We make teaching robots and sell them through dealers to schools, colleges and small cafés.
We need a round mobile robot base, with its sensors and computer built in, that can set off in any direction without turning first.

1. **Use:** indoors, on dry, smooth floors, for lessons and light serving.
2. **Load:** 10 kg on a flat top deck, centred anywhere within 70 mm of the deck's middle. The deck must also stand 100 N sideways.
3. **Driving:** at least 0.3 m/s on the level at 12 V. It must climb 15-degree ramps with the full load, whichever way it faces.
4. **Size:** no higher than 190 mm, able to turn on the spot in a 350 mm circle, at most 5.5 kg, and at least 15 mm clear of the floor.
5. **Power:** 12 V, and three hours on a charge at an average of 39 W. Our 12.6 V charger has a 5.5 x 2.1 mm barrel plug.
6. **Sensing:** the lidar we stock (head 73 mm across, 51 mm high overall, four M2.5 feet) must see at least 200 degrees ahead. Add our depth camera (60 x 17 x 11 mm), ultrasonic sensing toward both front quarters, status lights, microphones and a speaker.
7. **Stopping:** a stop control for palm or foot that takes a 100 N push. The drives must lose power within 0.5 s even if the software hangs.
8. **Accessories:** M3 threads in the deck at (±64, −80), (±39, −106), (±20, −76), (±38.5, −35.5), (±62.5, 89) and (±6.5, 73) mm from its centre, front negative. Our screen stand needs an HDMI socket at the rear edge.
9. **Knocks:** 150 N on the front, about 90 mm up.
10. **Service:** a dealer changes the battery or a drive motor with hex keys, without breaking a glued joint.
11. **Volume and price:** 200 a year, for the middle of the market.
12. **Our shop:** we are a small robot builder, assembling at the bench with hand tools. We can't pay for moulds with more than two side slides.

The designer's answer:

**What the load asks of the wheels**

I allow 5 kg for the base, so it weighs 15 kg laden, or 147 N. On 15 degrees the pull is 147 × sin 15° = 38 N.

With the load 70 mm off centre, the joint centre of mass moves 10 × 70 / 15 = 47 mm. Stability and wheel load both follow from that figure.

**Three wheels or four**

Two driven wheels with castors can't move sideways, and steered wheels need a second motor each. That leaves wheels with free rollers round the rim, three or four of them.

Four would put the edge of the support area 70 mm from the centre, against 50 mm for three. But four wheels on a rigid frame don't all touch an uneven floor, so they need springs. The fourth motor, mount and wheel also add about 0.45 kg, nearly all of my 0.5 kg margin. I take three, at 120 degrees and 106 mm from the centre.

A drum grown to the 350 mm turning circle would move the support edge out by about 9 mm. Its plates and shell, about 2 kg, would grow by a quarter and use up the mass allowance. The drum stays 280 mm across. The narrow support is the main trade-off of this design. It costs grip on ramps and could tip 10 kg onto someone, so four sprung, driven wheels must replace the three. A ramp and an off-centre load alone need 46 + 47 = 93 mm of support, and any start or stop on the ramp needs more. That breaks 5.5 kg and perhaps the 350 mm circle.

**A wheel that rolls without gaps**

Each 60 mm wheel has two rows of five rubber rollers. A roller 18.8 mm long covers 36.5 degrees of the rim and the rollers stand 72 degrees apart, so one row leaves half the rim open. The second row, staggered by 36 degrees, fills it. Dowels in the spacer fix the stagger.

On the level the most loaded wheel carries 147 × (1/3 + 2/3 × 47/106) = 92 N. As a load at the middle of one roller's brass sleeve, that gives 92 × 19.4 / 4 / 5.8 mm³ = 77 MPa. Without the sleeve, the 2 mm pin would have to take that bending.

Laser-cut aluminium stars carry the rollers between moulded glass-filled nylon wedges. The 60 wedge pieces per robot, 12,000 a year, justify small moulds.

**Motor torque and the wheel's weight**

In the worst direction one wheel gives two thirds of the pull: 25.4 N × 0.03 m = 0.76 N m, or about 0.89 N m with rolling losses. A 12 V gearmotor of the 37 mm class with 90:1 reduction is rated 1.0 N m and peaks at 1.6 N m. It turns 107 rpm on the level, which is 0.34 m/s.

Its 6 mm shaft shouldn't carry the wheel. At 23 mm beyond the gearbox's boss, 92 N would give 100 MPa, reversing every turn, and would wear the bushes. So the hub runs in a double-row 12 x 21 x 7 bearing in a milled 6061 mount. The hub's stem, 12 mm outside and 6 mm inside, sees about 14 MPa even with the outer row on the floor. The shaft finds the hub's bore before the motor's screws are tightened, so the two sets of bearings don't fight.

**A frame in two storeys**

The motors nearly meet at the centre, so the battery goes above them. The three mounts stand between a 3 mm aluminium base plate, 17 mm off the floor, and a 2 mm steel middle plate. The middle plate takes clinched nuts and standoffs, and its front edge bends up into a tab for the shell.

Six 10 mm aluminium posts carry the deck. If they act as cantilevers, 100 N sideways gives 100/6 × 100.5 / 98 mm³ = 17 MPa in each.

**Where the lidar looks out**

On top of the deck the lidar would make the robot about 222 mm high and take up load space. I put it inside, 86 mm ahead of the centre, behind a slot 23 mm high at its ends and about 26 mm at the front. The slot's back wall sweeps back 18 degrees to each side, which leaves about 220 degrees open, seen from the lidar's axis.

The slot cuts the shell's support away just where a load may stand, and its ceiling clears the lidar's head by only about 2 mm. Two of the posts therefore stand directly behind the back wall and take the deck's front load.

The camera sits above the slot. Ultrasonic pairs look out 42.5 degrees to each side, with light bars and microphones further round.

**A shell for simple moulds**

One moulding would trap its cores between the inward ledge at the top and the narrower mouth at the bottom. I split it into body, top ring and skirt, all ABS about 3 mm thick. Ring and skirt need no slides.

The body uses the two it is allowed: the front one forms slot, camera window and screw seat, the rear one the vents and the panel's bay. The remaining side openings would need a slide each, so they are milled and drilled. At 200 a year that costs minutes, not tooling.

The deck, plates and brackets are laser-cut. The ultrasonic holders are printed, since they follow the curved wall and only 400 a year are needed.

**Power, stop and wiring**

Twelve 3 Ah cells, three in series, hold 11.1 V × 12 Ah = 133 Wh. Cells of 2.45 Ah would hold 109 Wh, which lasts only 2.8 h at 39 W. A bent bridge holds the pack down and carries the computer.

The stop button stands 17 mm proud of the rear quarter. Its contact tells the controller to ramp the wheels down in 0.3 s. After 0.45 s, whatever the firmware does, a relay cuts the motor supply, save for a trickle through 100 ohms that keeps the motors' electric brake alive. A hardware timer beside the relay, accurate within 5%, sets that delay, since a capacitor 20% out would stretch it to 0.54 s. The contact is on the live side, so if the frame is bonded to the battery's negative, a wire that touches it blows the fuse and also stops the robot.

Motor leads rise through one grommet. All wiring stays behind, above or below the lidar's slot, out of the scan.

**Assembly and service**

Each drive is built at the bench and set on two dowels under the upturned middle plate. Base plate, posts and skirt follow, then lidar, boards, battery and computer. The shell comes down over them, its leads are plugged in through the open top, and the deck closes it.

To change a motor, the dealer takes off the deck, unplugs the lead, removes the base plate and lowers the drive through the skirt's mouth. With the wheel off, the motor's screws are bare and the bearing stays put. The battery comes out upward once the leads over and along the bridge are freed and the bridge is unscrewed.

**Check against the brief**

- **Any direction:** met by three driven wheels at 120 degrees.
- **10 kg within 70 mm:** not shown at rest: 3 mm are left (47 against 50 mm), which the base's own centre of mass uses up if it lies 9 mm off the axis. It must be worked out. In a full stop at 1.3 m/s² a load 100 mm high lifts a wheel once it stands more than about 40 mm off centre toward a gap between wheels. Missed there.
- **100 N sideways:** posts at 17 MPa; joints to be tested. This is strength only: a robot that isn't held can tip from 147 × 50 / 171.5 = 43 N, even with a centred load. On 93 mm it takes 80 N, but with the load 70 mm off centre only 147 × 46 / 171.5 = 39 N, and empty 49 × 93 / 171.5 = 27 N. Brakes that hold 38 N on a ramp can't slip before that, so a warning against leaning on the deck is printed on its paint. The 100 N stays open: the buyer must say whether it applies to an unheld robot.
- **Speed:** met at 12 V, 0.34 m/s in the slowest direction against 0.3. It falls to about 0.25 m/s at 9 V.
- **15 degrees laden, any heading:** missed. The joint centre is about 173 mm up, so it shifts 46 mm downhill. Nose uphill the robot holds with under 4 mm to spare, and only with a low, centred load and a gentle start. Tail uphill each driving wheel carries 27 N and must push 22 N, so it slips. I expect about 12 degrees there, to be tested.
- **Size:** met, 171.5 mm high against 190. The button sweeps a 314 mm circle against 350.
- **Mass:** not shown. My allowance of 5 kg is only 9% under 5.5 kg, so every part and cable must be added up.
- **Floor clearance:** met, 17 mm against 15.
- **Three hours at 39 W:** met, 133 / 39 = 3.4 h, until the pack fades below 117 Wh and must be replaced.
- **Charger:** met, a 5.5 x 2.1 mm socket and 3 × 4.2 = 12.6 V.
- **Sensing:** missed for the lidar's 200 degrees, otherwise met. Its laser and camera look out about 18 mm to either side of its axis, so as drawn the slot's back wall hides one or the other outside about 183 degrees. The wall must move back beside the head, and perhaps the posts with it. The other sensors, the lights and the speaker are drawn, with the ultrasonic pairs at 42.5 degrees.
- **Stop:** missed for the 100 N push. Unladen and not held, the robot can tip from 49 × 50 / 138 = 18 N on the button, so a hard push may knock it over. The button must move on top, over one of the four new wheels, and within 190 mm. The drives lose power after 0.45 s by design, and after 0.45 × 1.05 + 0.02 = 0.49 s if the timer is 5% slow and the relay takes 0.02 s to open. That is to be tested, like the button's seat under 100 N. There is no holding brake, so a laden robot creeps on a ramp, by my estimate at 0.03 m/s. Each motor needs a spring-applied brake, whose room near the crowded centre and share of the 39 W must still be checked.
- **Accessories:** met, twelve M3 threads as listed and the HDMI socket at the rear.
- **Front knock:** to be tested. If the steel tab took all 150 N at its top edge, its root would see 150 × 23 / 16 mm³ = 216 MPa, about its yield. It relies on the ring and posts to share the load. Their share must be worked out, and the tab thickened if it takes too much.
- **Service with hex keys:** met, hex sockets on both paths and no glued joint in the way.
- **Assembly with hand tools:** not shown. Clinched nuts, bearings and hubs are pressed in, so the suppliers of the plates and mounts must fit them or the shop needs a press.
- **Two slides at most:** met, two for the body and none for ring, skirt and wedges.
- **Price:** not costed. Parts, moulds and bench time must be priced before release.

**Still to do**

The model that follows has none of the changes below yet. Both steps, and the tests, sums and pricing named above, hold up its release.

1. Ask the buyer about mass, circle and the deck's 100 N.
2. Redraw wheels, brakes, button and slot, then test tipping and grip, laden and empty.

design.py (build123d, millimetres) builds the pieces and their assembly, and ends with product, the parts list, where each made piece names the folder of its shop programs. Its other words: bodies: what moves as one, the first standing still; joins: how the copies of a body hold; joints: a tree, each at 0 in the pose drawn; couples: gears, screws, belts and cables; rolls: how it runs on the floor; cables: drawn only; order: each copy with the way it comes from, and how far; show: about six seconds of the product at work; along: threaded on before the wire is fixed; carries: the load of its use; yearly: how many are made in a year; spec: the ratings, loads, sizes and flows of such a product; drives: what moves each axis; tools: tool points with their payload. Part 1 of 3:

FILE: design.py
"""Round holonomic robot base: three double-row omni wheels under a white drum shell with a payload deck."""
from math import cos, degrees, radians, sin, sqrt, tan

from build123d import *

# The front is -y. An azimuth runs from the front toward +x.

# Screws and fittings
CLEAR = {2.5: 2.7, 3: 3.4, 4: 4.5}  # clearance holes
PITCH = {2.5: 0.45, 3: 0.5, 4: 0.7}
CAP_HEAD = {3: (5.5, 3, 2.5), 4: (7, 4, 3)}  # ISO 4762: across, high, key
BUTTON_HEAD = {2.5: (4.7, 1.5, 1.5), 3: (5.7, 1.65, 2), 4: (7.6, 2.2, 2.5)}  # ISO 7380
SUNK_HEAD = {3: (6.72, 2), 4: (8.96, 2.5)}  # ISO 10642: across, key
INSERT_D, INSERT_L, INSERT_HOLE_L, INSERT_BOSS_D = 4, 4, 6, 8
CLINCH = {3: (4.2, 6.3, 1.5), 4: (5.4, 7.9, 2)}  # hole, body across, body high
CLINCH_HOLE = CLINCH[3][0]
PILOT_D, PILOT_L, TAP_BOSS_D = 1.3, 6, 5.5  # for 1.7 mm tapping screws
DRILL_POINT = 118
PCB_T = 1.6

# Shell: three mouldings, which meet at the styling line and under the shoulder
BODY_R, BODY_TOP, SKIRT_Z = 140, 170, 28
WALL, CORE_DRAFT, DRAFT = 3, 0.6, 1
CORE_R = 136.7  # inside the body at the slot's level, where its two cores meet
SKIRT_R, SKIRT_ROUND, MOUTH_R = 138.5, 6, 131.8
SKIRT_BOSS_AZ, SKIRT_BOSS_R, SKIRT_BOSS_D, SKIRT_BOSS_BORE, SKIRT_BOSS_FLOOR, RIB_T = (60, 180, 300), 127, 10, 6.5, 2.5, 1.8
LAP_R, LAP_H, LAP_PLAY, SPIGOT_PLAY = 137.8, 3, 0.8, 0.2  # the spigot's gap is filled with cement
SHOULDER_R, SHOULDER_Z, SHOULDER_ROUND = 129, 164, 4
RING_Z = 161.5  # the top ring's joint
LEDGE_R, LEDGE_T, SPIGOT_T, LEDGE_NOTCH_W = 110, 3, 2, 6  # the notches let the payload's screws through
KEY_W, KEY_DEPTH, KEY_PLAY, KEY_LEAD = 1.7, 3, 0.1, 0.5  # a rib at the body's rear clocks the top ring by a notch in its spigot
LINE_Z, LINE_W, LINE_DEPTH, LINE_PEAK_X, LINE_RING_D = 66, 0.8, 0.6, 16, 15
SLOT_Z, SLOT_H, SLOT_BEVEL, SLOT_BLEND = 112, 23, 4, 3
SLOT_FLOOR_R, SLOT_END = 129, 83.3  # the shallow ends of the slot, and the azimuth of their centres
SLOT_APEX_Y, SLOT_SWEEP, SLOT_CORNER = -79, 18, 14  # its back wall sweeps away from the lidar
SLOT_BACK_H = SLOT_H + 2 * WALL + 1
PORT_Z, PORT_D, PORT_HOLE, PORT_SEAT_Y, PORT_PAD_W = 80, 8.6, 5, -137.7, 10
BAND_Z = 147.5  # camera, light bars and microphones
VENT_X, VENT_W, VENT_Z, VENT_H, VENT_DEPTH, VENT_GAP = 60, 22, 120.5, 53, 1.4, 4
WELL_W, WELL_D, WELL_Y, WELL_DEPTH = 34, 14, 118, 7

# Deck
DECK_R, DECK_T, DECK_PROUD, DECK_GAP = 124.5, 3, 1.5, 0.5
DECK_TOP = BODY_TOP + DECK_PROUD
DECK_Z = DECK_TOP - DECK_T
FIXING_R, INSERT_AZ, SIDE_POST_AZ, REAR_POST_AZ = 117, (30, -30), (90, -90), (150, -150)
FRONT_POST_R, FRONT_POST_AZ, LUG_W = 76, (49, -49), 14  # two posts just behind the slot's back wall carry the deck's front, each under a lug of the ledge
NOTCH_W, NOTCH_Y, NOTCH_ROUND = 46, 106.5, 2
DECK_PAIRS = ((64, -80), (39, -106), (20, -76), (38.5, -35.5), (62.5, 89), (6.5, 73))  # M3 payload holes
DECK_HOLES = [(side * x, y) for x, y in DECK_PAIRS for side in (1, -1)]
DECK_CABLE_Y, DECK_CABLE_D = -80, 7

# Wheels
WHEEL_AZ, WHEEL_PHASE = (0, 120, 240), (150, 159, 159)
WHEEL_NAMES = ("front", "left", "right")
WHEEL_R, TRACK_R, ROW_PITCH, ROLLERS = 30, 106, 13, 5
ROLLER_STEP = 360 / ROLLERS
ROLLER_D, ROLLER_L = 12.5, 18.8  # rubber of 85 Shore A
ROLLER_AT = WHEEL_R - ROLLER_D / 2
SLEEVE_D, SLEEVE_BORE, SLEEVE_L, SLEEVE_EDGE = 4, 2.1, 19.4, 0.2  # greased
PIN_D, PIN_L, PIN_PLAY = 2, 24, 0.2
WEDGE_GAP, WEDGE_IN, WEDGE_OUT, WEDGE_T, WEDGE_SCREW_R, WEDGE_ROUND = 20, 20.3, 28.9, 4, 23, 0.6
WEDGE_SPLIT = 0.1  # each half stops short of the middle, so that the screw clamps star and pins
NUT_ACROSS, NUT_H, POCKET_DEPTH, WEDGE_BACK_IN = 5, 2, 1.5, 19.4  # each wedge's nut sits snugly in a pocket of its back half, which reaches further in
STAR_T, STAR_GAP, STAR_TIP, STAR_PLAY, STAR_ROUND = 2, 0.6, 21.6, 0.1, 0.6
STAR_BORE, STAR_PCD, STAR_HOLES, STAR_SCREWS = 14, 22, 6, 3
HUB_FLANGE_D, HUB_FLANGE_L, HUB_SPIGOT_D, HUB_SPIGOT_SHORT, HUB_EDGE = 28, 6, 13.96, 0.5, 0.4
SPACER_L = ROW_PITCH - STAR_T

# Gearmotor of the 37 mm class: six M3 on a 31 mm circle, 12 mm boss and 6 mm D-shaft 7 mm off centre
MOTOR_FACE_R, MOTOR_OFFSET, MOTOR_PCD, GEAR_RATIO = 77, 7, 31, 90
GEARBOX_D, GEARBOX_L, GEARBOX_PLATE, BOSS_D, BOSS_L = 37, 24, 5, 11.95, 6
CAN_D, CAN_L, ENCODER_L, ROTOR_SHAFT_D = 33, 31, 11, 3
SHAFT_BORE, SHAFT_D, SHAFT_L, SHAFT_FLAT, FLAT_L = 6, 5.98, 21, 2.5, 12
MOTOR_HOLE_ANGLES = (0, 60, 120, 180)
OUTLET, OUTLET_BACK = (14, 6, 8), 1  # where its leads leave the encoder's cap

# Motor mount: its double-row 3801 bearing (12 x 21 x 7, seats m5 and M7) lies between a lip and a snap ring, and takes the wheel's load off the gearbox.
# The gearbox has no pilot: its shaft finds the hub's bore, and its screws are tightened after that, so that the two bearings don't fight
BEARING_BORE, BEARING_D, BEARING_W, BEARING_FIT = 12, 21, 7, 0.01
SNAP_D, SNAP_W, SNAP_T, SNAP_GAP, SNAP_GROOVE_W = 21.6, 1.75, 1, 5, 1.1
MOUNT_W, MOUNT_T, MOUNT_LUG_R, MOUNT_BLEND, MOUNT_EDGE = 70, 15, 13, 4, 0.5
MOUNT_LIP_D, MOUNT_LIP_T, MOUNT_CBORE_D, MOUNT_CBORE_L = 18, 1, 6, 9
MOUNT_SCREW_X, MOUNT_WELL_D, MOUNT_WELL_L = 29, 8, 7  # two screws of its own hold it under the middle plate
MOUNT_TIE_X, MOUNT_THREAD_L, MOUNT_DRILL_L = 21, 9, 11.5  # dowels in its head, the base plate's screws in its foot
DOWEL_D, DOWEL_L, DOWEL_OUT, DOWEL_SEAT_D, DOWEL_SEAT_L, DOWEL_HOLE = 3, 8, 1.8, 2.98, 7, 3.2
BEARING_Z = MOUNT_T - MOUNT_LIP_T - BEARING_W
HUB_START_R = MOTOR_FACE_R + BEARING_Z
HUB_FACE_Z = TRACK_R - SPACER_L / 2 - STAR_T - HUB_START_R
HUB_L = HUB_FACE_Z + SPACER_L + 2 * STAR_T - HUB_SPIGOT_SHORT
SET_SCREW_Z, SET_SCREW_L, SET_SCREW_ANGLE = HUB_FACE_Z - HUB_FLANGE_L / 2, 10, 30

# Frame
CLEARANCE, BASE_T, BASE_END_R, BASE_END_W, BASE_SHOULDER_R, BASE_WAIST_R, BASE_ROUND = 17, 3, 91, 74, 72, 40, 6
BASE_NOTCH_W, BASE_NOTCH_R, BASE_NOTCH_ROUND = 26, 51, 3
BASE_TOP = CLEARANCE + BASE_T
MID_Z, MID_T, MID_R = 63, 2, 135
MID_TOP = MID_Z + MID_T
BEND_R = 2
TAB_W, TAB_Y, TAB_TOP, TAB_RELIEF = 24, -135.6, 87, 3
AIR_W, AIR_L, AIR_R, AIR_AZ, AIR_PITCH, AIR_SLOTS = 8, 30, 108, (30, -30), 14, 5
SONAR_WAY_W, SONAR_WAY_L, SONAR_WAY_R = 14, 30, 115  # the ultrasonic pairs' plugs hang through these slots
GROMMET_Y, GROMMET_HOLE, GROMMET_BORE, GROMMET_D, GROMMET_LIP = 62.5, 19, 15.5, 23, 1.5  # passes a motor's six-way plug
POST_D, POST_THREAD_L, POST_DRILL_L, POST_EDGE = 10, 11, 14, 0.5
POST_L = DECK_Z - LEDGE_T - MID_TOP
SHORT_STANDOFF, LONG_STANDOFF = 6, 8

# Lidar: four M2.5 feet, 56 and 40 apart, as on the RPLIDAR A1
LIDAR_Y, LIDAR_HOLE_D, HEAD_D, LIDAR_H, HEAD_H, HEAD_TURN = -86, 82, 73, 51, 27, 8
LIDAR_FEET = [(side * x, y) for x, y in ((28, -28), (20, 42)) for side in (1, -1)]
RISER_T, RISER_W, RISER_ENDS, RISER_WINDOW_D, RISER_CUT = 2, 96, (-35, 48), 40, 12
RISER_HOLES = [(side * 42, y) for y in (-16, 34) for side in (1, -1)]
RISER_Z = MID_Z + SHORT_STANDOFF
LIDAR_Z = RISER_Z + RISER_T

# Depth camera
FACE_W, FACE_H, FACE_T, FACE_R, FACE_PLAY, FACE_FLARE = 72, 20, 2, 135.6, 0.3, 10
LENSES = ((-21, 0, 8), (-10.5, 0, 8), (0, 0, 9.5), (10.5, 3, 2.5), (10.5, -2.5, 4), (21, 0, 8))  # x, y, aperture
CAMERA_W, CAMERA_H, CAMERA_T, CAMERA_ROUND, CAMERA_SCREW_X = 60, 17, 11, 6, 22
CAMERA_R = FACE_R - FACE_T - CAMERA_T
BRACKET_W, BRACKET_T, BRACKET_TOP, BRACKET_DROP, BRACKET_FOOT, BRACKET_WINDOW = 56, 2, 9, 14, 25, (16, 9)
BRACKET_SCREW_X, BRACKET_SCREW_BACK = 20, 19

# Ultrasonic pairs, to the sizes of the HC-SR04
SONAR_AZ, SONAR_Z, SONAR_FACE_R, SONAR_PAD_H, SONAR_PAD_FLARE = (42.5, -42.5), 82, 138.4, 18.5, 45
SONAR_PITCH, SONAR_D, SONAR_L, SONAR_HOLE, SONAR_BOARD = 26, 16, 12, 16.5, (45, 20)
HOLDER_D, HOLDER_WEB = 19.5, 6
SONAR_SCREWS, SONAR_SCREW_HOLE = ((20.5, 8.25), (-20.5, -8.25)), 2
SONAR_PIN_PITCH, SONAR_PLUG_L = 2.54, 14  # its right-angle header points down
SONAR_R = SONAR_FACE_R - SONAR_L

# Light bars and microphones
LIGHT_AZ, LIGHT_W, LIGHT_H, LIGHT_FACE_R, LIGHT_PLAY = (66.5, -66.5), 46, 8, 138.3, 0.2
LIGHT_FLANGE, LIGHT_FLANGE_T = (70, 13), 1.5
LED_BOARD, LED_BOARD_R, LED_SCREW_X, LED_HOLE = (70, 14), 125.5, 31, 2
MIC_AZ, MIC_HEAD_D, MIC_HEAD_T, MIC_CUP_D, MIC_SEAT_R = (89, -89), 8.4, 1.1, 8.5, 138.7
MIC_HOLE, MIC_NECK_L, MIC_BARB_D, MIC_DEEP = 6.5, 1.7, 7.5, 5  # the boot goes in from outside, and its head bears on the cup's floor

# Stop button: it stands proud of the rear quarter, where a palm or a foot meets it
STOP_AZ, STOP_Z, STOP_SEAT_R, STOP_WALL, STOP_PAD_H, STOP_HOLE = -130, 138, 139.2, 3, 22, 16.25
STOP_HEAD_D, STOP_HIGH, STOP_DEEP = 29, 18, 28

# Rear panel
PANEL_W, PANEL_H, PANEL_T, PANEL_Y, PANEL_Z, PANEL_ROUND, PANEL_SCREWS = 68, 52, 2, 125, 118, 4, (58, 42)
BAY_PLAY, BAY_FRAME_T = 0.3, 3.8
ROCKER_AT, JACK_AT, USB_AT = (0, 11), (17, -9), (-12, -9)  # seen from behind
ROCKER_DEEP, JACK_DEEP, USB_DEEP, HDMI_DEEP = 17, 13, 18, 9
ROCKER_HOLE, JACK_HOLE, USB_HOLE, HDMI_HOLE, SOCKET_SCREW_X = (19.2, 12.9), 8.2, (14, 7), (16, 7), 13.5

# Battery, and the bridge that holds it and carries the computer
PACK_W, PACK_D, PACK_H, PACK_Y, PACK_PLAY = 112, 70, 38, 15, 0.8
BRIDGE_T, BRIDGE_D, BRIDGE_FOOT_X, BRIDGE_SCREWS, LIP_W, LIP_H = 2, 62, 72, (134, 24), 60, 16
PAD, PAD_T, PAD_SQUEEZED = (76, 40), 6, 4  # the pack squeezes the pad by a third; it is drawn at its free thickness
BRIDGE_H = PACK_H + PAD_SQUEEZED + BRIDGE_T
COMPUTER, COMPUTER_SCREWS, SINK, SINK_Y, FAN_W, FAN_T, FAN_SCREWS = (100, 80), (86, 50), (60, 40, 22), -8, 40, 10, 32
COMPUTER_Z = MID_TOP + BRIDGE_H - BRIDGE_T + LONG_STANDOFF
USB_X, HDMI_X, DC_X, PORT_H, PLUG_L = (-22, -5, 12, 29), 30, -40, 6, 16
HEADERS = {"microphone 1": (44, -8), "microphone 2": (-44, -8), "speaker": (44, 6), "fan": (40, -34), "antenna": (-36, -34)}
HEADER_H = 6

# Boards, speaker and antenna
BOARD_Z, BOARD_HOLE, BOARD_ROUND = MID_Z + LONG_STANDOFF, 3.2, 3
CONTROL, CONTROL_AT, CONTROL_SCREWS = (88, 52), (0, 96), (80, 44)
# The sockets of the shell's leads lie under its open top, and unlike leads have unlike plugs
CONTROL_SOCKETS = {"front motor": (0, -19.5), "left motor": (22, -19.5), "right motor": (-22, -19.5), "power": (-38, 9), "host": (39, 9),
                   "sonar 1": (32.7, -20), "sonar 2": (-32.7, -20), "light 1": (39, -10), "light 2": (-39, -10)}
PH_PITCH, MICRO_FIT_PITCH = 2, 3  # JST PH for the ultrasonic pairs and light bars, Molex Micro-Fit for the motors
POWER, POWER_AT, POWER_SCREWS = (36, 100), (-92, -10), (28, 92)
POWER_SOCKETS = {"battery": (10.5, 37), "switch": (-8, 15), "charge": (-4, 43.5), "stop": (-12.7, -2), "controller": (8, -15), "computer": (-11, -27)}
PEG_D, PEG_X, PEG_Y = 3, 6.17, -3.17  # of the switch's Mega-Fit socket
SPEAKER_AT, SPEAKER_D, SPEAKER_H, SPEAKER_SCREW_Y, GRILLE_D, GRILLE_R = (90, -34), 40, 18, 25, 7, 11
ANTENNA, ANTENNA_AT = (40, 12, 0.6), (-70, -80)

# Cable clips: two rows on the bridge's legs, and one under the top ring for the rear panel's wires
CLIP_BASE, CLIP_BASE_T, CLIP_LOOP, CLIP_WALL, CLIP_W = 12, 1.5, 8, 1.2, 6
CLIP_Y, CLIP_LOW, CLIP_HIGH, CLIP_AZ = 24, 78, 98, -130
LEG_X = PACK_W / 2 + PACK_PLAY + BRIDGE_T

SIDES = (1, -1)
BOTTOM = (Align.CENTER, Align.CENTER, Align.MIN)
TOP = (Align.CENTER, Align.CENTER, Align.MAX)


def polar(azimuth, r):
    return r * sin(radians(azimuth)), -r * cos(radians(azimuth))


def radial(azimuth, r, z):
    """The upright plane that faces outward at that azimuth, with its y up."""
    return Plane((*polar(azimuth, r), z), x_dir=(*polar(azimuth + 90, 1), 0), z_dir=(*polar(azimuth, 1), 0))


def corners(size, at=(0, 0)):
    return [(at[0] + i * size[0] / 2, at[1] + j * size[1] / 2) for j in (-1, 1) for i in (-1, 1)]


def on_mounts(x):
    """Two points on each motor mount, x to either side of its shaft."""
    return [tuple(radial(a, MOTOR_FACE_R + MOUNT_T / 2, 0).from_local_coords((side * x, 0, 0)))[:2] for a in WHEEL_AZ for side in (1, -1)]


def tapped_hole(d, thread, drilled):
    """A blind tapped hole down from z = 0, with the drill's point."""
    core = (d - PITCH[d]) / 2
    with BuildPart() as hole:
        with BuildSketch(Plane.XZ):
            Polygon((0, 0), (0, -drilled - core / tan(radians(DRILL_POINT / 2))), (core, -drilled), (core, -thread), (d / 2, -thread), (d / 2, 0), align=None)
        revolve(axis=Axis.Z)
    return hole.part


def turned(*outline):
    """A round body about z from its half outline (radius, height)."""
    with BuildPart() as body:
        with BuildSketch(Plane.XZ):
            Polygon(*outline, align=None)
        revolve(axis=Axis.Z)
    return body.part


def tube(outside, inside, z0, z1):
    return turned((inside, z0), (outside, z0), (outside, z1), (inside, z1))


# ---------------------------------------------------------------- shell and deck

def wall_r(z):
    """The body's inner radius at a height."""
    return CORE_R + abs(z - SLOT_Z) * tan(radians(CORE_DRAFT))


def inner_drum():
    return turned((0, LINE_Z), *[(wall_r(z), z) for z in (LINE_Z, SLOT_Z, RING_Z)], (0, RING_Z))


def slot_plan(grown):
    """The lidar slot seen from above: all that lies in front of its back wall, grown into the body."""
    apex, far = SLOT_APEX_Y + grown / cos(radians(SLOT_SWEEP)), 2 * BODY_R
    with BuildSketch() as core:
        Polygon((0, apex), (far, apex + far * tan(radians(SLOT_SWEEP))), (0, far), (-far, apex + far * tan(radians(SLOT_SWEEP))), align=None)
        with Locations(Rot(0, 0, 90)):
            Circle(SLOT_FLOOR_R - grown, mode=Mode.INTERSECT)
        fillet([v for v in core.vertices() if abs(v.X) > BODY_R / 2 and v.Y < -1], SLOT_CORNER - grown)
        with Locations(Location((0, LIDAR_Y, 0), -90)):
            Circle(LIDAR_HOLE_D / 2 + grown, mode=Mode.SUBTRACT)
    with BuildSketch() as plan:
        with Locations((0, SLOT_H)):
            Rectangle(far + SLOT_H, BODY_R + 2 * SLOT_H, align=(Align.CENTER, Align.MAX))
        add(core.sketch, mode=Mode.SUBTRACT)
    return plan.sketch


def slot_side(height, draft):
    """The slot seen from the side, right across the body: a round end, from which floor and ceiling open toward the front."""
    end, r, a, run = polar(SLOT_END, BODY_R)[1], height / 2, radians(draft), BODY_R
    y, z = end + r * sin(a), r * cos(a)
    with BuildPart() as side:
        with BuildSketch(Plane.YZ.offset(-BODY_R - 5)):
            with BuildLine():
                ThreePointArc((y, SLOT_Z - z), (end + r, SLOT_Z), (y, SLOT_Z + z))
                Polyline((y, SLOT_Z + z), (y - run, SLOT_Z + z + run * tan(a)), (y - run, SLOT_Z - z - run * tan(a)), (y, SLOT_Z - z))
            make_face()
        extrude(amount=2 * BODY_R + 10, dir=(1, 0, 0))
    return side.part


def lidar_slot():
    with BuildPart() as slot:
        with BuildSketch(Plane.XY.offset(SLOT_Z)):
            add(slot_plan(0))
        extrude(amount=SLOT_H, both=True)
        add(slot_side(SLOT_H, CORE_DRAFT), mode=Mode.INTERSECT)
    return slot.part


def slot_bevel(grown=0):
    """The bevel round the slot's mouth, grown into the body."""
    half, depth = SLOT_H / 2 - 2 + grown * sqrt(2), SLOT_BEVEL + 3
    flare = ((half, 0), (half + depth, depth))
    across = lambda a: Plane(radial(a, BODY_R + 1 - depth, SLOT_Z).origin, x_dir=(0, 0, 1), z_dir=(*polar(a + 90, 1), 0))
    with BuildPart() as bevel:
        with BuildSketch(across(-SLOT_END)):
            Polygon(*flare, *[(-u, v) for u, v in reversed(flare)], align=None)
        revolve(axis=Axis.Z, revolution_arc=2 * SLOT_END)
        for side in SIDES:
            with BuildSketch(end := across(side * SLOT_END)):
                Polygon((0, 0), *flare, (0, depth), align=None)
            revolve(axis=Axis(end.origin, end.y_dir * -side), revolution_arc=180)
    return bevel.part


def under_line(rise):
    """All that lies under the styling line, moved up by rise. At the front the line climbs to the screw and dips under its ring."""
    mitre, far = rise * tan(radians(22.5)), BODY_R + 5
    path = [(far, LINE_Z + rise), (LINE_PEAK_X + PORT_Z - LINE_Z + mitre, LINE_Z + rise), (LINE_PEAK_X + mitre, PORT_Z + rise)]
    with BuildPart() as under:
        with BuildSketch(Plane.XZ):
            Polygon((far, 0), *path, *[(-x, z) for x, z in reversed(path)], (-far, 0), align=None)
            with Locations((0, PORT_Z)):
                Circle(LINE_RING_D / 2 - rise, mode=Mode.SUBTRACT)
        extrude(amount=far)
        Box(2 * far, far, LINE_Z + rise, align=(Align.CENTER, Align.MIN, Align.MIN))
    return under.part


def body_room():
    """The inside of the body, with draft up and down from the slot's level.."""
    lean, frame, lap_top = tan(radians(CORE_DRAFT)), PANEL_Y - PANEL_T - BAY_FRAME_T, LINE_Z + LAP_H + LAP_PLAY
    with BuildPart() as backing:
        for rise in (-SLOT_H, 0, SLOT_H):
            with BuildSketch(Plane.XY.offset(SLOT_Z + rise)):
                add(slot_plan(WALL + 0.1 - abs(rise) * lean))
        loft(ruled=True)
        add(slot_side(SLOT_BACK_H, 0), mode=Mode.INTERSECT)
    with BuildPart() as room:
        add(inner_drum())
        add(turned((0, LINE_Z), (LAP_R + LAP_PLAY, LINE_Z), (LAP_R + LAP_PLAY - 0.05, lap_top), (0, lap_top)))
        add(backing.part, mode=Mode.SUBTRACT)
        add(slot_bevel(WALL), mode=Mode.SUBTRACT)
        # Box behind the rear panel
        for z in (PANEL_Z - PANEL_H / 2 - WALL - BAY_PLAY, SLOT_Z, PANEL_Z + PANEL_H / 2 + WALL + BAY_PLAY):
            inset = abs(z - SLOT_Z) * lean
            with BuildSketch(Plane.XY.offset(z)):
                with Locations((0, frame - 0.2 + inset)):
                    Rectangle(PANEL_W + 2 * (WALL + 2 * BAY_PLAY - inset), PANEL_H, align=(Align.CENTER, Align.MIN))
        loft(ruled=True, mode=Mode.SUBTRACT)
        # Flats behind the camera's window and the front screw
        with BuildSketch(Plane.YZ):
            Polygon((-BODY_R, SLOT_Z + SLOT_H / 2), (0.1 - FACE_R, SLOT_Z + SLOT_H / 2), (0.1 - FACE_R - (RING_Z - SLOT_Z - SLOT_H / 2) * lean, RING_Z - LAP_H - 1),
                    (-BODY_R, RING_Z - LAP_H - 1), align=None)
        extrude(amount=FACE_W / 2, both=True, mode=Mode.SUBTRACT)
        with Locations((0, TAB_Y, PORT_Z - PORT_PAD_W / 2)):
            Box(PORT_PAD_W, WALL, SLOT_Z - PORT_Z, align=(Align.CENTER, Align.MAX, Align.MIN), mode=Mode.SUBTRACT)
        # Flat for the stop button's nut
        seat, low, high = STOP_SEAT_R - STOP_WALL, STOP_Z - STOP_PAD_H / 2, STOP_Z + STOP_PAD_H / 2
        with BuildSketch(radial(STOP_AZ - 90, 0, 0)):
            Polygon((seat - (low - SLOT_Z) * lean, SLOT_Z), (BODY_R, SLOT_Z), (BODY_R, high), (seat, high), (seat, low), align=None)
        extrude(amount=STOP_PAD_H, both=True, mode=Mode.SUBTRACT)
        # The top ring's key stands on the panel's box
        for z in (PANEL_Z + PANEL_H / 2, RING_Z - 2 * KEY_PLAY):
            grown = (RING_Z - z) * lean
            with BuildSketch(Plane.XY.offset(z)):
                with Locations((0, wall_r(RING_Z) - KEY_DEPTH - grown)):
                    Rectangle(KEY_W + 2 * grown, 2 * KEY_DEPTH, align=(Align.CENTER, Align.MIN))
        loft(ruled=True, mode=Mode.SUBTRACT)
    return room.part


def insert_boss(height):
    """A drafted boss that reaches down from z = 0, with the hole for a heat-set insert."""
    r = INSERT_BOSS_D / 2
    return turned((INSERT_D / 2, 0), (r, 0), (r + height * tan(radians(DRAFT)), -height), (0, -height), (0, -INSERT_HOLE_L), (INSERT_D / 2, -INSERT_HOLE_L))


BRACKET_BOSSES = [(side * BRACKET_SCREW_X, BRACKET_SCREW_BACK - CAMERA_R, BAND_Z - BRACKET_DROP) for side in SIDES]


def camera_window():
    """The opening behind the camera's face."""
    with BuildPart() as window:
        with BuildSketch(radial(0, FACE_R, BAND_Z)):
            SlotOverall(FACE_W + 2 * FACE_PLAY, FACE_H + 2 * FACE_PLAY)
        extrude(amount=-2 * WALL, taper=DRAFT / 2)
    return window.part


def body_moulding():
    """The body as it leaves the mould: a front slide forms slot, camera window and screw seat, a rear slide the vents and the panel's bay."""
    cut, flare = dict(mode=Mode.SUBTRACT), 2 * tan(radians(DRAFT))
    with BuildPart() as body:
        add(tube(BODY_R, 0, LINE_Z, RING_Z))
        add(lidar_slot(), **cut)
        add(slot_bevel(), **cut)
        fillet([edge for face in body.faces().filter_by(GeomType.CONE) for edge in face.edges() if edge.geom_type != GeomType.LINE], SLOT_BLEND)
        add(body_room(), **cut)
        add(under_line(LINE_W / 2), **cut)
        with Locations((0, LIDAR_Y, SLOT_Z)):
            Cylinder(LIDAR_HOLE_D / 2, SLOT_H, rotation=(0, 0, -90), align=TOP, **cut)
        with Locations(*BRACKET_BOSSES):
            add(insert_boss(BAND_Z - BRACKET_DROP - SLOT_Z - SLOT_BACK_H / 2 + 1))

        # Camera window, front screw with its ring, and flats for the ultrasonic pairs and the stop button
        add(camera_window(), **cut)
        with BuildSketch(radial(0, FACE_R, BAND_Z)):
            SlotOverall(FACE_W + 2 * FACE_PLAY, FACE_H + 2 * FACE_PLAY)
        extrude(amount=2 * WALL, taper=-FACE_FLARE, **cut)
        with Locations(radial(0, BODY_R + 1, PORT_Z)):
            CounterBoreHole(PORT_HOLE / 2, PORT_D / 2, BODY_R + 1 + PORT_SEAT_Y, 2 * WALL)
        with BuildSketch(radial(0, BODY_R - LINE_DEPTH, PORT_Z)):
            Circle(LINE_RING_D / 2 + LINE_W / 2)
            Circle(LINE_RING_D / 2 - LINE_W / 2, **cut)
        with BuildSketch(*[radial(a, SONAR_FACE_R, SONAR_Z) for a in SONAR_AZ]):
            Rectangle(2 * SONAR_PITCH, SONAR_PAD_H)
        extrude(amount=WALL, taper=-SONAR_PAD_FLARE, **cut)
        with BuildSketch(radial(STOP_AZ, STOP_SEAT_R, STOP_Z)):
            Rectangle(2 * STOP_PAD_H, STOP_PAD_H)
        extrude(amount=WALL, **cut)

        # Air vents: a shallow recess with an open slit at its rear edge
        with BuildPart(**cut):
            with BuildSketch(radial(180, 0, VENT_Z)):
                with GridLocations(2 * VENT_X + VENT_W, 0, 2, 1):
                    RectangleRounded(VENT_W, VENT_H, 1.5)
            extrude(amount=BODY_R)
            add(tube(BODY_R - VENT_DEPTH, 0, LINE_Z, RING_Z), **cut)
        with BuildSketch(radial(180, LEDGE_R, VENT_Z)):
            with GridLocations(2 * VENT_X + VENT_GAP, 0, 2, 1):
                Rectangle(VENT_GAP, VENT_H - 2 * WALL)
        extrude(amount=BODY_R - LEDGE_R, **cut)

        # Bay of the rear panel
        for depth in (0, BODY_R - LEDGE_R):
            with BuildSketch(radial(180, PANEL_Y - PANEL_T + depth, PANEL_Z)):
                grown = 2 * BAY_PLAY + depth * flare
                RectangleRounded(PANEL_W + grown, PANEL_H + grown, 1 + grown / 2)
        loft(ruled=True, **cut)
        with BuildSketch(radial(180, PANEL_Y - PANEL_T, PANEL_Z)):
            Rectangle(PANEL_SCREWS[0] + 4, PANEL_SCREWS[1] + 4)
            with Locations(*corners(PANEL_SCREWS)):
                Rectangle(INSERT_BOSS_D, INSERT_BOSS_D, **cut)
                Circle(INSERT_D / 2)
        extrude(amount=-2 * WALL, **cut)
    return body.part


def make_body():
    with BuildPart() as body:
        add(body_moulding())
        with BuildSketch(*[radial(a, SONAR_R, SONAR_Z) for a in SONAR_AZ]):
            with GridLocations(SONAR_PITCH, 0, 2, 1):
                Circle(SONAR_HOLE / 2)
        with BuildSketch(*[radial(a, LED_BOARD_R, BAND_Z) for a in LIGHT_AZ]):
            SlotOverall(LIGHT_W, LIGHT_H)
        with BuildSketch(radial(STOP_AZ, LED_BOARD_R, STOP_Z)):
            Circle(STOP_HOLE / 2)
        extrude(amount=BODY_R - LED_BOARD_R + 1, mode=Mode.SUBTRACT)
        with Locations(*[radial(a, BODY_R + 1, BAND_Z) for a in MIC_AZ]):
            CounterBoreHole(MIC_HOLE / 2, MIC_CUP_D / 2, BODY_R + 1 - MIC_SEAT_R, 2 * WALL)
    return body.part


SKIRT_BOSSES = [polar(a, SKIRT_BOSS_R) for a in SKIRT_BOSS_AZ]
SKIRT_EDGE_Z = LINE_Z - LINE_W / 2


def skirt_room():
    top = PORT_Z + LINE_W
    return turned((0, SKIRT_Z), (MOUTH_R, SKIRT_Z), (MOUTH_R + 0.1, SKIRT_Z + WALL - 0.5), (SKIRT_R - WALL, SKIRT_Z + 2 * WALL), (CORE_R + 0.1, LINE_Z), (CORE_R + 0.3, top), (0, top))


def skirt_bore():
    """The well in a boss through which its screw goes up."""
    r, floor = SKIRT_BOSS_BORE / 2, MID_Z - SKIRT_BOSS_FLOOR
    return turned((0, SKIRT_Z), (r + (floor - SKIRT_Z) * tan(radians(DRAFT)), SKIRT_Z), (r, floor), (CLEAR[3] / 2, floor), (CLEAR[3] / 2, MID_Z), (0, MID_Z))


def make_skirt():
    top, lean = PORT_Z + LINE_W, (MID_Z - SKIRT_Z) * tan(radians(DRAFT))
    with BuildPart() as skirt:
        with BuildSketch(Plane.XZ) as section:
            Polygon((0, SKIRT_Z), (SKIRT_R, SKIRT_Z), (BODY_R, SKIRT_EDGE_Z), (BODY_R - 0.2, top), (0, top), align=None)
            fillet(section.vertices().sort_by_distance((SKIRT_R, SKIRT_Z, 0))[0], SKIRT_ROUND)
        revolve(axis=Axis.Z)
        add(under_line(-LINE_W / 2), mode=Mode.INTERSECT)
        with BuildPart():  # the groove's floor; the body hangs half a groove above it
            add(tube(BODY_R - LINE_DEPTH, 0, MID_Z, top))
            add(under_line(0), mode=Mode.INTERSECT)
        add(turned((0, LINE_Z), (LAP_R, LINE_Z), (LAP_R - 0.05, LINE_Z + LAP_H - 0.8), (LAP_R - 0.3, LINE_Z + LAP_H), (0, LINE_Z + LAP_H)))
        add(skirt_room(), mode=Mode.SUBTRACT)
        # Bosses that hang it under the middle plate, each tied to the wall by a rib
        with Locations(*SKIRT_BOSSES):
            add(turned((0, SKIRT_Z), (SKIRT_BOSS_D / 2 + lean, SKIRT_Z), (SKIRT_BOSS_D / 2, MID_Z), (0, MID_Z)))
        for a in SKIRT_BOSS_AZ:
            with BuildSketch(radial(a, SKIRT_BOSS_R, SKIRT_Z + WALL)):
                Trapezoid(RIB_T, MID_Z - SKIRT_Z - 2 * WALL, 90 - CORE_DRAFT, align=(Align.CENTER, Align.MIN))
            extrude(amount=CORE_R + 0.5 - SKIRT_BOSS_R)
        with Locations(*SKIRT_BOSSES):
            add(skirt_bore(), mode=Mode.SUBTRACT)
    return skirt.part


FRONT_POSTS = [polar(a, FRONT_POST_R) for a in FRONT_POST_AZ]
POST_AT = [polar(a, FIXING_R) for a in SIDE_POST_AZ + REAR_POST_AZ] + FRONT_POSTS
SHELL_SCREWS_AT = [polar(a, FIXING_R) for a in SIDE_POST_AZ] + FRONT_POSTS


def ring_underside():
    """Radius and height of the top ring's underside, from the ledge out to the spigot that enters the body."""
    under, spigot = DECK_Z - LEDGE_T, wall_r(RING_Z) - SPIGOT_PLAY
    return [(LEDGE_R, DECK_Z), (LEDGE_R + 0.05, under), (DECK_R, under), (DECK_R + 2, BODY_TOP - WALL), (SHOULDER_R - 0.5, BODY_TOP - WALL), (spigot - SPIGOT_T - 0.1, SHOULDER_Z - 1),
            (spigot - SPIGOT_T, RING_Z - LAP_H), (spigot - 0.5, RING_Z - LAP_H), (spigot - 0.05, RING_Z - LAP_H + 0.8), (spigot, RING_Z), (BODY_R, RING_Z)]


def ring_hollows():
    """The screen's plug well, the fixing holes and the notches under the deck's outer holes, all of which open upward."""
    with BuildPart() as hollows:
        with BuildSketch(Plane.XY.offset(BODY_TOP)):
            with Locations((0, WELL_Y)):
                RectangleRounded(WELL_W, WELL_D, 2)
        extrude(amount=-WELL_DEPTH, taper=DRAFT)
        with BuildSketch(Plane.XY.offset(BODY_TOP - WELL_DEPTH)):
            with Locations((0, WELL_Y)):
                Rectangle(*HDMI_HOLE)
                with GridLocations(2 * SOCKET_SCREW_X, 0, 2, 1):
                    Circle(CLEAR[3] / 2)
        extrude(amount=-WALL)
        with Locations(*[(*polar(a, FIXING_R), DECK_Z) for a in INSERT_AZ]):
            Cylinder(INSERT_D / 2, INSERT_HOLE_L, align=TOP)
        with Locations(*[(x, y, DECK_Z) for x, y in POST_AT]):
            Cylinder(CLEAR[3] / 2, LEDGE_T, align=TOP)
        with Locations(*[(x, y, DECK_Z) for x, y in SHELL_SCREWS_AT]):
            Cone(CLEAR[3] / 2, SUNK_HEAD[3][0] / 2, (SUNK_HEAD[3][0] - CLEAR[3]) / 2, align=TOP)
        with BuildSketch(Plane.XY.offset(DECK_Z)):
            for at in map(Vector, DECK_HOLES):
                if at.length > LEDGE_R - LEDGE_NOTCH_W / 2:
                    SlotCenterPoint(at - at.normalized() * LEDGE_NOTCH_W / 2, at, LEDGE_NOTCH_W)
        extrude(amount=-LEDGE_T)
    return hollows.part


def make_top_ring():
    """The shoulder, with the ledge that carries the deck."""
    seat = DECK_R + DECK_GAP
    with BuildPart() as ring:
        with BuildSketch(Plane.XZ) as section:
            Polygon(*ring_underside(), (BODY_R - 0.05, SHOULDER_Z), (SHOULDER_R, BODY_TOP), (seat, BODY_TOP), (seat, DECK_Z), align=None)
            for corner in ((BODY_R, SHOULDER_Z, 0), (SHOULDER_R, BODY_TOP, 0)):
                fillet(section.vertices().sort_by_distance(corner)[0], SHOULDER_ROUND)
        revolve(axis=Axis.Z)
        with Locations((0, NOTCH_Y + DECK_GAP, BODY_TOP)):
            Box(NOTCH_W - 2 * DECK_GAP, seat - NOTCH_Y - DECK_GAP, WALL, align=(Align.CENTER, Align.MIN, Align.MAX))
        with BuildSketch(Plane.XY.offset(BODY_TOP - WALL + 0.5)):
            with Locations((0, WELL_Y)):
                RectangleRounded(WELL_W + 5, WELL_D + 5, 4.5)
        extrude(amount=-WELL_DEPTH - 0.5, taper=DRAFT)
        with Locations(*[(*polar(a, FIXING_R), DECK_Z - LEDGE_T) for a in INSERT_AZ]):
            Cone(INSERT_BOSS_D / 2, INSERT_BOSS_D / 2 + 0.1, INSERT_HOLE_L + 2 - LEDGE_T, align=TOP)
        with BuildSketch(Plane.XY.offset(DECK_Z)):
            for a in FRONT_POST_AZ:
                SlotCenterPoint(polar(a, (FRONT_POST_R + FIXING_R) / 2), polar(a, FRONT_POST_R), LUG_W)
        extrude(amount=-LEDGE_T, taper=DRAFT)
        add(ring_hollows(), mode=Mode.SUBTRACT)
        with BuildSketch(radial(180, SHOULDER_R, RING_Z)):
            half = KEY_W / 2 + KEY_PLAY
            Polygon((half, 0), (-half, 0), (-half - KEY_LEAD, -LAP_H), (half + KEY_LEAD, -LAP_H), align=None)
        extrude(amount=BODY_R - SHOULDER_R, mode=Mode.SUBTRACT)
    return ring.part


def deck_blank():
    with BuildSketch() as blank:
        Circle(DECK_R)
        with Locations((0, NOTCH_Y)):
            Rectangle(NOTCH_W, NOTCH_W, align=(Align.CENTER, Align.MIN), mode=Mode.SUBTRACT)
        fillet(blank.vertices().group_by(Axis.Y)[-1], NOTCH_ROUND)
        fillet([v for v in blank.vertices() if abs(v.Y - NOTCH_Y) < 0.01], NOTCH_ROUND / 2)
        with Locations((0, DECK_CABLE_Y)):
            Circle(DECK_CABLE_D / 2, mode=Mode.SUBTRACT)
    return blank.sketch


def make_deck():
    with BuildPart() as deck:
        extrude(deck_blank(), DECK_T)
        with Locations(*[(*polar(a, FIXING_R), DECK_T) for a in INSERT_AZ + REAR_POST_AZ]):
            CounterSinkHole(CLEAR[3] / 2, SUNK_HEAD[3][0] / 2, counter_sink_angle=90)
        with Locations(*DECK_HOLES):
            Hole(3 / 2)
    return deck.part


def make_camera_face():
    with BuildPart() as face:
        with BuildSketch():
            SlotOverall(FACE_W, FACE_H)
            for x, y, d in LENSES:
                with Locations((x, y)):
                    Circle(d / 2, mode=Mode.SUBTRACT)
        extrude(amount=FACE_T)
    return face.part


def bracket_upright():
    """The camera bracket's flat upright, about the camera's centre."""
    with BuildSketch() as upright:
        with Locations((0, BRACKET_TOP)):
            Rectangle(BRACKET_W, BRACKET_TOP + BRACKET_DROP - BRACKET_T - BEND_R, align=(Align.CENTER, Align.MAX))
        fillet(upright.vertices().group_by(Axis.Y)[-1], 4)
        RectangleRounded(*BRACKET_WINDOW, 2, mode=Mode.SUBTRACT)
        with GridLocations(2 * CAMERA_SCREW_X, 0, 2, 1):
            Circle(CLEAR[3] / 2, mode=Mode.SUBTRACT)
    return upright.sketch


def make_camera_bracket():
    """The camera's back lies on z = 0; the foot turns away from it."""
    outer = BEND_R + BRACKET_T
    with BuildPart() as bracket:
        extrude(bracket_upright(), -BRACKET_T)
        with BuildSketch(Plane.YZ):
            with Locations((outer - BRACKET_DROP, -outer)):
                Circle(outer)
                Circle(BEND_R, mode=Mode.SUBTRACT)
                Rectangle(2 * outer, 2 * outer, align=(Align.MAX, Align.MIN), mode=Mode.INTERSECT)
            with Locations((-BRACKET_DROP, -outer)):
                Rectangle(BRACKET_T, BRACKET_FOOT - outer, align=(Align.MIN, Align.MAX))
        extrude(amount=BRACKET_W / 2, both=True)
        fillet(bracket.edges().filter_by(Axis.Y).group_by(Axis.Z)[0], 4)
        with Locations(*[Location((side * BRACKET_SCREW_X, -BRACKET_DROP, -BRACKET_SCREW_BACK), (90, 0, 0)) for side in SIDES]):
            Hole(CLEAR[3] / 2, BRACKET_T)
    return bracket.part


def make_sonar_holder():
    """Two collars and two screw bosses, shaped to the body's inner wall. It is glued there with its module on it, whose transducers are its pilots"""
    with BuildPart() as holder:
        with BuildSketch():
            Rectangle(SONAR_PITCH, HOLDER_WEB)
            with GridLocations(SONAR_PITCH, 0, 2, 1):
                Circle(HOLDER_D / 2)
            with Locations(*SONAR_SCREWS):
                Circle(TAP_BOSS_D / 2)
            with GridLocations(SONAR_PITCH, 0, 2, 1):
                Circle(SONAR_HOLE / 2, mode=Mode.SUBTRACT)
        extrude(amount=SONAR_L)
        add(radial(0, SONAR_R, SONAR_Z).to_local_coords(inner_drum()), mode=Mode.INTERSECT)
        with Locations(*SONAR_SCREWS):
            Cylinder(PILOT_D / 2, PILOT_L, align=BOTTOM, mode=Mode.SUBTRACT)
    return holder.part


def make_diffuser():
    """The bar fills its slot, the flange is glued to the body's inner wall, and two bosses carry the LED board on z = 0."""
    local, depth = radial(0, LED_BOARD_R, BAND_Z).to_local_coords, BODY_R - LED_BOARD_R
    with BuildPart() as diffuser:
        with BuildSketch():
            SlotOverall(*LIGHT_FLANGE)
        extrude(amount=depth)
        add(local(inner_drum()), mode=Mode.INTERSECT)
        with BuildSketch():
            SlotOverall(LIGHT_W - 2 * LIGHT_PLAY, LIGHT_H - 2 * LIGHT_PLAY)
        extrude(amount=depth)
        add(local(tube(LIGHT_FACE_R, wall_r(BAND_Z) - LIGHT_FLANGE_T, SLOT_Z, RING_Z)), mode=Mode.INTERSECT)
        with BuildPart():
            with GridLocations(2 * LED_SCREW_X, 0, 2, 1):
                Cylinder(TAP_BOSS_D / 2, depth, align=BOTTOM)
            add(local(tube(wall_r(BAND_Z) - LIGHT_FLANGE_T / 2, 0, SLOT_Z, RING_Z)), mode=Mode.INTERSECT)
        with GridLocations(2 * LED_SCREW_X, 0, 2, 1):
            Cylinder(PILOT_D / 2, PILOT_L, align=BOTTOM, mode=Mode.SUBTRACT)
    return diffuser.part


def make_rear_panel():
    with BuildPart() as panel:
        with BuildSketch():
            RectangleRounded(PANEL_W, PANEL_H, PANEL_ROUND)
            with Locations(*corners(PANEL_SCREWS), *[(USB_AT[0] + side * SOCKET_SCREW_X, USB_AT[1]) for side in (1, -1)]):
                Circle(CLEAR[3] / 2, mode=Mode.SUBTRACT)
            with Locations(JACK_AT):
                Circle(JACK_HOLE / 2, mode=Mode.SUBTRACT)
            for at, size in ((ROCKER_AT, ROCKER_HOLE), (USB_AT, USB_HOLE)):
                with Locations(at):
                    Rectangle(*size, mode=Mode.SUBTRACT)
        extrude(amount=PANEL_T)
    return panel.part


# ---------------------------------------------------------------- frame

def base_blank():
    """Three arms that tie the feet of the motor mounts together, each notched for its gearbox."""
    on_arm = lambda a, r, side: tuple(radial(a, r, 0).from_local_coords((side * BASE_END_W / 2, 0, 0)))[:2]
    with BuildSketch() as blank:
        with BuildLine():
            for a in WHEEL_AZ:
                Polyline(on_arm(a, BASE_SHOULDER_R, -1), on_arm(a, BASE_END_R, -1), on_arm(a, BASE_END_R, 1), on_arm(a, BASE_SHOULDER_R, 1))
                ThreePointArc(on_arm(a, BASE_SHOULDER_R, 1), polar(a + 60, BASE_WAIST_R), on_arm(a + 120, BASE_SHOULDER_R, -1))
        make_face()
        fillet([v for v in blank.vertices() if Vector(v).length > BASE_END_R], BASE_ROUND)
        with PolarLocations(BASE_NOTCH_R, len(WHEEL_AZ), -90):
            RectangleRounded(2 * BASE_END_W, BASE_NOTCH_W, BASE_NOTCH_ROUND, align=(Align.MIN, Align.CENTER), mode=Mode.SUBTRACT)
    return blank.sketch


def make_base_plate():
    with BuildPart() as plate:
        extrude(base_blank(), BASE_T)
        with Locations(*[Location((x, y, 0), (180, 0, 0)) for x, y in on_mounts(MOUNT_TIE_X)]):
            CounterSinkHole(CLEAR[4] / 2, SUNK_HEAD[4][0] / 2, counter_sink_angle=90)
    return plate.part


RISER_AT = [(x, LIDAR_Y + y) for x, y in RISER_HOLES]
BOARD_POSTS = corners(CONTROL_SCREWS, CONTROL_AT) + corners(POWER_SCREWS, POWER_AT)
BRIDGE_AT = corners(BRIDGE_SCREWS, (0, PACK_Y))
SPEAKER_EARS = [(SPEAKER_AT[0], SPEAKER_AT[1] + side * SPEAKER_SCREW_Y) for side in (1, -1)]
TAB_ROOT_Y = TAB_Y + MID_T + BEND_R


def middle_blank():
    """The flat part of the middle plate, up to where its front tab begins to bend."""
    with BuildSketch() as blank:
        Circle(MID_R)
        with Locations((0, TAB_ROOT_Y)):
            Rectangle(TAB_W + TAB_RELIEF, TAB_W, align=(Align.CENTER, Align.MAX), mode=Mode.SUBTRACT)
            with GridLocations(TAB_W + TAB_RELIEF, 0, 2, 1), Locations((0, TAB_RELIEF - TAB_W / 2)):
                SlotOverall(TAB_W, TAB_RELIEF, rotation=90, mode=Mode.SUBTRACT)
        for places, d in ((on_mounts(MOUNT_SCREW_X), CLINCH[4][0]), (POST_AT, CLEAR[3]), (RISER_AT + BOARD_POSTS + BRIDGE_AT + SPEAKER_EARS + SKIRT_BOSSES, CLINCH_HOLE),
                          (on_mounts(MOUNT_TIE_X), DOWEL_HOLE), ([(0, GROMMET_Y)], GROMMET_HOLE), ([SPEAKER_AT], GRILLE_D)):
            with Locations(*places):
                Circle(d / 2, mode=Mode.SUBTRACT)
        with Locations(SPEAKER_AT), PolarLocations(GRILLE_R, 6):
            Circle(GRILLE_D / 2, mode=Mode.SUBTRACT)
        with Locations(*[Location((*polar(a, AIR_R), 0), a + 90) for a in AIR_AZ]):
            SlotOverall(AIR_L, AIR_W, mode=Mode.SUBTRACT)
        with Locations(*[Location((*polar(a, SONAR_WAY_R), 0), a + 90) for a in SONAR_AZ]):
            SlotOverall(SONAR_WAY_L, SONAR_WAY_W, mode=Mode.SUBTRACT)
        with Locations(CONTROL_AT), GridLocations(AIR_PITCH, 0, AIR_SLOTS, 1):
            SlotOverall(AIR_L, AIR_W, rotation=90, mode=Mode.SUBTRACT)
    return blank.sketch


def make_middle_plate():
    with BuildPart() as plate:
        extrude(middle_blank(), MID_T)
        with BuildSketch(Plane.YZ):
            with Locations((TAB_ROOT_Y, MID_T + BEND_R)):
                Circle(MID_T + BEND_R)
                Circle(BEND_R, mode=Mode.SUBTRACT)
                Rectangle(TAB_W, TAB_W, align=(Align.MAX, Align.MAX), mode=Mode.INTERSECT)
            with Locations((TAB_Y, MID_T + BEND_R)):
                Rectangle(MID_T, TAB_TOP - MID_TOP - BEND_R, align=(Align.MIN, Align.MIN))
        extrude(amount=TAB_W / 2, both=True)
        fillet(plate.edges().filter_by(Axis.Y).group_by(Axis.Z)[-1], TAB_RELIEF)
        with Locations(radial(0, -TAB_Y, PORT_Z - MID_Z)):
            Hole(CLINCH[4][0] / 2, MID_T)
    return plate.part

def make_post():
    with BuildPart() as post:
        Cylinder(POST_D / 2, POST_L, align=BOTTOM)
        chamfer(post.edges().filter_by(GeomType.CIRCLE), POST_EDGE)
        with Locations(Pos(0, 0, POST_L), Rot(180, 0, 0)):
            add(tapped_hole(3, POST_THREAD_L, POST_DRILL_L), mode=Mode.SUBTRACT)
    return post.part


def make_lidar_riser():
    with BuildPart() as riser:
        with BuildSketch() as blank:
            with Locations((0, RISER_ENDS[0])):
                Rectangle(RISER_W, RISER_ENDS[1] - RISER_ENDS[0], align=(Align.CENTER, Align.MIN))
            chamfer(blank.vertices().group_by(Axis.Y)[0], RISER_CUT)
            fillet(blank.vertices(), 4)
            Circle(RISER_WINDOW_D / 2, mode=Mode.SUBTRACT)
            for places, d in ((RISER_HOLES, CLEAR[3]), (LIDAR_FEET, CLEAR[2.5])):
                with Locations(*places):
                    Circle(d / 2, mode=Mode.SUBTRACT)
        extrude(amount=RISER_T)
    return riser.part


def hat(half, top, foot, t):
    """A strip t thick, seen on edge: its inside reaches half to each side, its legs go down to z = 0, and feet turn out to foot."""
    outer = [(foot, t), (half + t, t), (half + t, top)]
    inner = [(half, top - t), (half, 0), (foot, 0)]
    with BuildSketch() as section:
        Polygon(*outer, *[(-x, z) for x, z in reversed(outer)], *[(-x, z) for x, z in reversed(inner)], *inner, align=None)
        for (x, z), radius in ((outer[1], BEND_R), (inner[0], BEND_R), (outer[2], BEND_R + t), (inner[1], BEND_R + t)):
            fillet([v for v in section.vertices() if abs(abs(v.X) - x) < 0.01 and abs(v.Y - z) < 0.01], radius)
    return section.sketch


def make_battery_bridge():
    with BuildPart() as bridge:
        with BuildSketch(Plane.XZ):
            add(hat(PACK_W / 2 + PACK_PLAY, BRIDGE_H, BRIDGE_FOOT_X, BRIDGE_T))
        extrude(amount=BRIDGE_D / 2, both=True)
        with BuildSketch(Plane.YZ):
            add(hat(PACK_D / 2 + PACK_PLAY, BRIDGE_H, BRIDGE_FOOT_X, BRIDGE_T))
            with Locations((0, BRIDGE_H)):
                Rectangle(2 * PACK_D, LIP_H, align=(Align.CENTER, Align.MAX), mode=Mode.INTERSECT)
        extrude(amount=LIP_W / 2, both=True)
        for size, d in ((BRIDGE_SCREWS, CLEAR[3]), (COMPUTER_SCREWS, CLINCH_HOLE)):
            with Locations(*corners(size)):
                Hole(d / 2)
    return bridge.part


def make_battery_pad():
    with BuildPart() as pad:
        with BuildSketch():
            RectangleRounded(*PAD, 4)
        extrude(amount=PAD_T)
    return pad.part


def bare_board(size, holes, d):
    with BuildPart() as board:
        with BuildSketch():
            RectangleRounded(*size, BOARD_ROUND)
            with Locations(*holes):
                Circle(d / 2, mode=Mode.SUBTRACT)
        extrude(amount=PCB_T)
    return board.part


def make_controller_board():
    return bare_board(CONTROL, corners(CONTROL_SCREWS), BOARD_HOLE)


def make_power_board():
    with BuildPart() as board:
        add(bare_board(POWER, corners(POWER_SCREWS), BOARD_HOLE))
        with Locations(POWER_SOCKETS["switch"]), Locations((PEG_X, PEG_Y), (-PEG_X, PEG_Y)):
            Hole(PEG_D / 2)
    return board.part


def make_led_board():
    return bare_board(LED_BOARD, [(LED_SCREW_X, 0), (-LED_SCREW_X, 0)], LED_HOLE)


# ---------------------------------------------------------------- drives and wheels

MOTOR_HOLES = [(MOTOR_PCD / 2 * cos(radians(a)), MOTOR_OFFSET + MOTOR_PCD / 2 * sin(radians(a))) for a in MOTOR_HOLE_ANGLES]
MOUNT_FOOT, MOUNT_HEAD = BASE_TOP - WHEEL_R, MID_Z - WHEEL_R


def mount_outline():
    with BuildSketch() as outline:
        with Locations((0, MOUNT_FOOT)):
            Rectangle(MOUNT_W, MOUNT_HEAD - MOUNT_FOOT, align=(Align.CENTER, Align.MIN))
        chamfer(outline.vertices(), 1)
        Circle(MOUNT_LUG_R)
        fillet([v for v in outline.vertices() if abs(v.Y - MOUNT_FOOT) < 0.01 and abs(v.X) < MOUNT_LUG_R], MOUNT_BLEND)
    return outline.sketch


def on_edge(x, y):
    """Two places on the mount's foot or head, facing outward."""
    return [Location((side * x, y, MOUNT_T / 2), (90 if y < 0 else -90, 0, 0)) for side in SIDES]


def make_motor_mount():
    """The shaft is its z axis; the gearbox bears on z = 0, and the bearing goes in from that side."""
    seat, lip, groove = (BEARING_D - BEARING_FIT) / 2, MOUNT_T - MOUNT_LIP_T, BEARING_Z - SNAP_GROOVE_W
    with BuildPart() as mount:
        extrude(mount_outline(), MOUNT_T)
        add(turned((0, 0), (seat + MOUNT_EDGE, 0), (seat, MOUNT_EDGE), (seat, groove), (SNAP_D / 2, groove), (SNAP_D / 2, BEARING_Z), (seat, BEARING_Z), (seat, lip),
                   (MOUNT_LIP_D / 2, lip), (MOUNT_LIP_D / 2, MOUNT_T), (0, MOUNT_T)), mode=Mode.SUBTRACT)
        with Locations(*[(x, y, MOUNT_T) for x, y in MOTOR_HOLES]):
            CounterBoreHole(CLEAR[3] / 2, MOUNT_CBORE_D / 2, MOUNT_CBORE_L)
        with Locations(*on_edge(MOUNT_SCREW_X, MOUNT_FOOT)):
            CounterBoreHole(CLEAR[4] / 2, MOUNT_WELL_D / 2, MOUNT_WELL_L)
        with Locations(*on_edge(MOUNT_TIE_X, MOUNT_FOOT)):
            add(tapped_hole(4, MOUNT_THREAD_L, MOUNT_DRILL_L), mode=Mode.SUBTRACT)
        with Locations(*on_edge(MOUNT_TIE_X, MOUNT_HEAD)):
            Hole(DOWEL_SEAT_D / 2, DOWEL_SEAT_L)
    return mount.part


STAR_SCREWS_AT = [(STAR_PCD / 2 * cos(radians(a)), STAR_PCD / 2 * sin(radians(a))) for a in range(0, 360, 360 // STAR_SCREWS)]


def hub_outline():
    """Radius and height of the hub's outside, from the bearing's end."""
    stem, spigot, flange, e = (BEARING_BORE + BEARING_FIT) / 2, HUB_SPIGOT_D / 2, HUB_FLANGE_D / 2, HUB_EDGE
    z0, z1 = HUB_FACE_Z - HUB_FLANGE_L, HUB_FACE_Z
    return [(stem - e, 0), (stem, e), (stem, BEARING_W), (spigot, BEARING_W), (spigot, z0), (flange - e, z0), (flange, z0 + e),
            (flange, z1 - e), (flange - e, z1), (spigot, z1), (spigot, HUB_L - e), (spigot - e, HUB_L)]


def make_hub():
    """It stays in its bearing. The wheel is screwed to its flange from outside, and the motor's screws are reached past the flange."""
    bore = SHAFT_BORE / 2
    with BuildPart() as hub:
        add(turned((bore, HUB_EDGE), (bore + HUB_EDGE, 0), *hub_outline(), (bore, HUB_L)))
        with Locations(*STAR_SCREWS_AT):
            Hole(3 / 2)
        with BuildSketch(radial(SET_SCREW_ANGLE, 0, SET_SCREW_Z)):
            Circle(4 / 2)
        extrude(amount=HUB_FLANGE_D, mode=Mode.SUBTRACT)
    return hub.part


def make_wheel_spacer():
    """Between the two rows. A dowel stands out of each face, opposite the other, so that the rows go on only with their rollers staggered"""
    with BuildPart() as spacer:
        Cylinder(HUB_FLANGE_D / 2, SPACER_L, align=BOTTOM)
        chamfer(spacer.edges().filter_by(GeomType.CIRCLE), HUB_EDGE)
        Hole(STAR_BORE / 2)
        with PolarLocations(STAR_PCD / 2, STAR_HOLES):
            Hole(CLEAR[3] / 2)
        with GridLocations(0, STAR_PCD, 1, 2):
            Hole(DOWEL_SEAT_D / 2)
    return spacer.part


def star_blank():
    """Five points, with a bay for a roller between each two; the first bay and the dowel's hole lie toward -y."""
    half, reach = WEDGE_GAP / 2 + STAR_PLAY, ROLLER_AT - ROLLER_D / 2 - STAR_GAP
    corner = reach + WHEEL_R - sqrt(WHEEL_R**2 - (ROLLER_L / 2) ** 2)
    with BuildSketch() as bay:
        with BuildLine():
            ThreePointArc((corner, -half), (reach, 0), (corner, half))
            Polyline((corner, half), (WHEEL_R, half), (WHEEL_R, -half), (corner, -half))
        make_face()
        fillet(bay.vertices().group_by(Axis.X)[0], STAR_ROUND)
    with BuildSketch() as star:
        RegularPolygon(STAR_TIP, ROLLERS, major_radius=False, rotation=90)
        with PolarLocations(0, ROLLERS, -90):
            add(bay.sketch, mode=Mode.SUBTRACT)
        with PolarLocations(STAR_PCD / 2, STAR_HOLES):
            Circle(CLEAR[3] / 2, mode=Mode.SUBTRACT)
        with Locations((0, -STAR_PCD / 2)):
            Circle(DOWEL_HOLE / 2, mode=Mode.SUBTRACT)
        with PolarLocations(WEDGE_SCREW_R, ROLLERS, 90):
            Circle(CLEAR[2.5] / 2, mode=Mode.SUBTRACT)
    return star.sketch


def make_star_plate():
    with BuildPart() as star:
        extrude(star_blank(), STAR_T)
        Hole(STAR_BORE / 2)
    return star.part
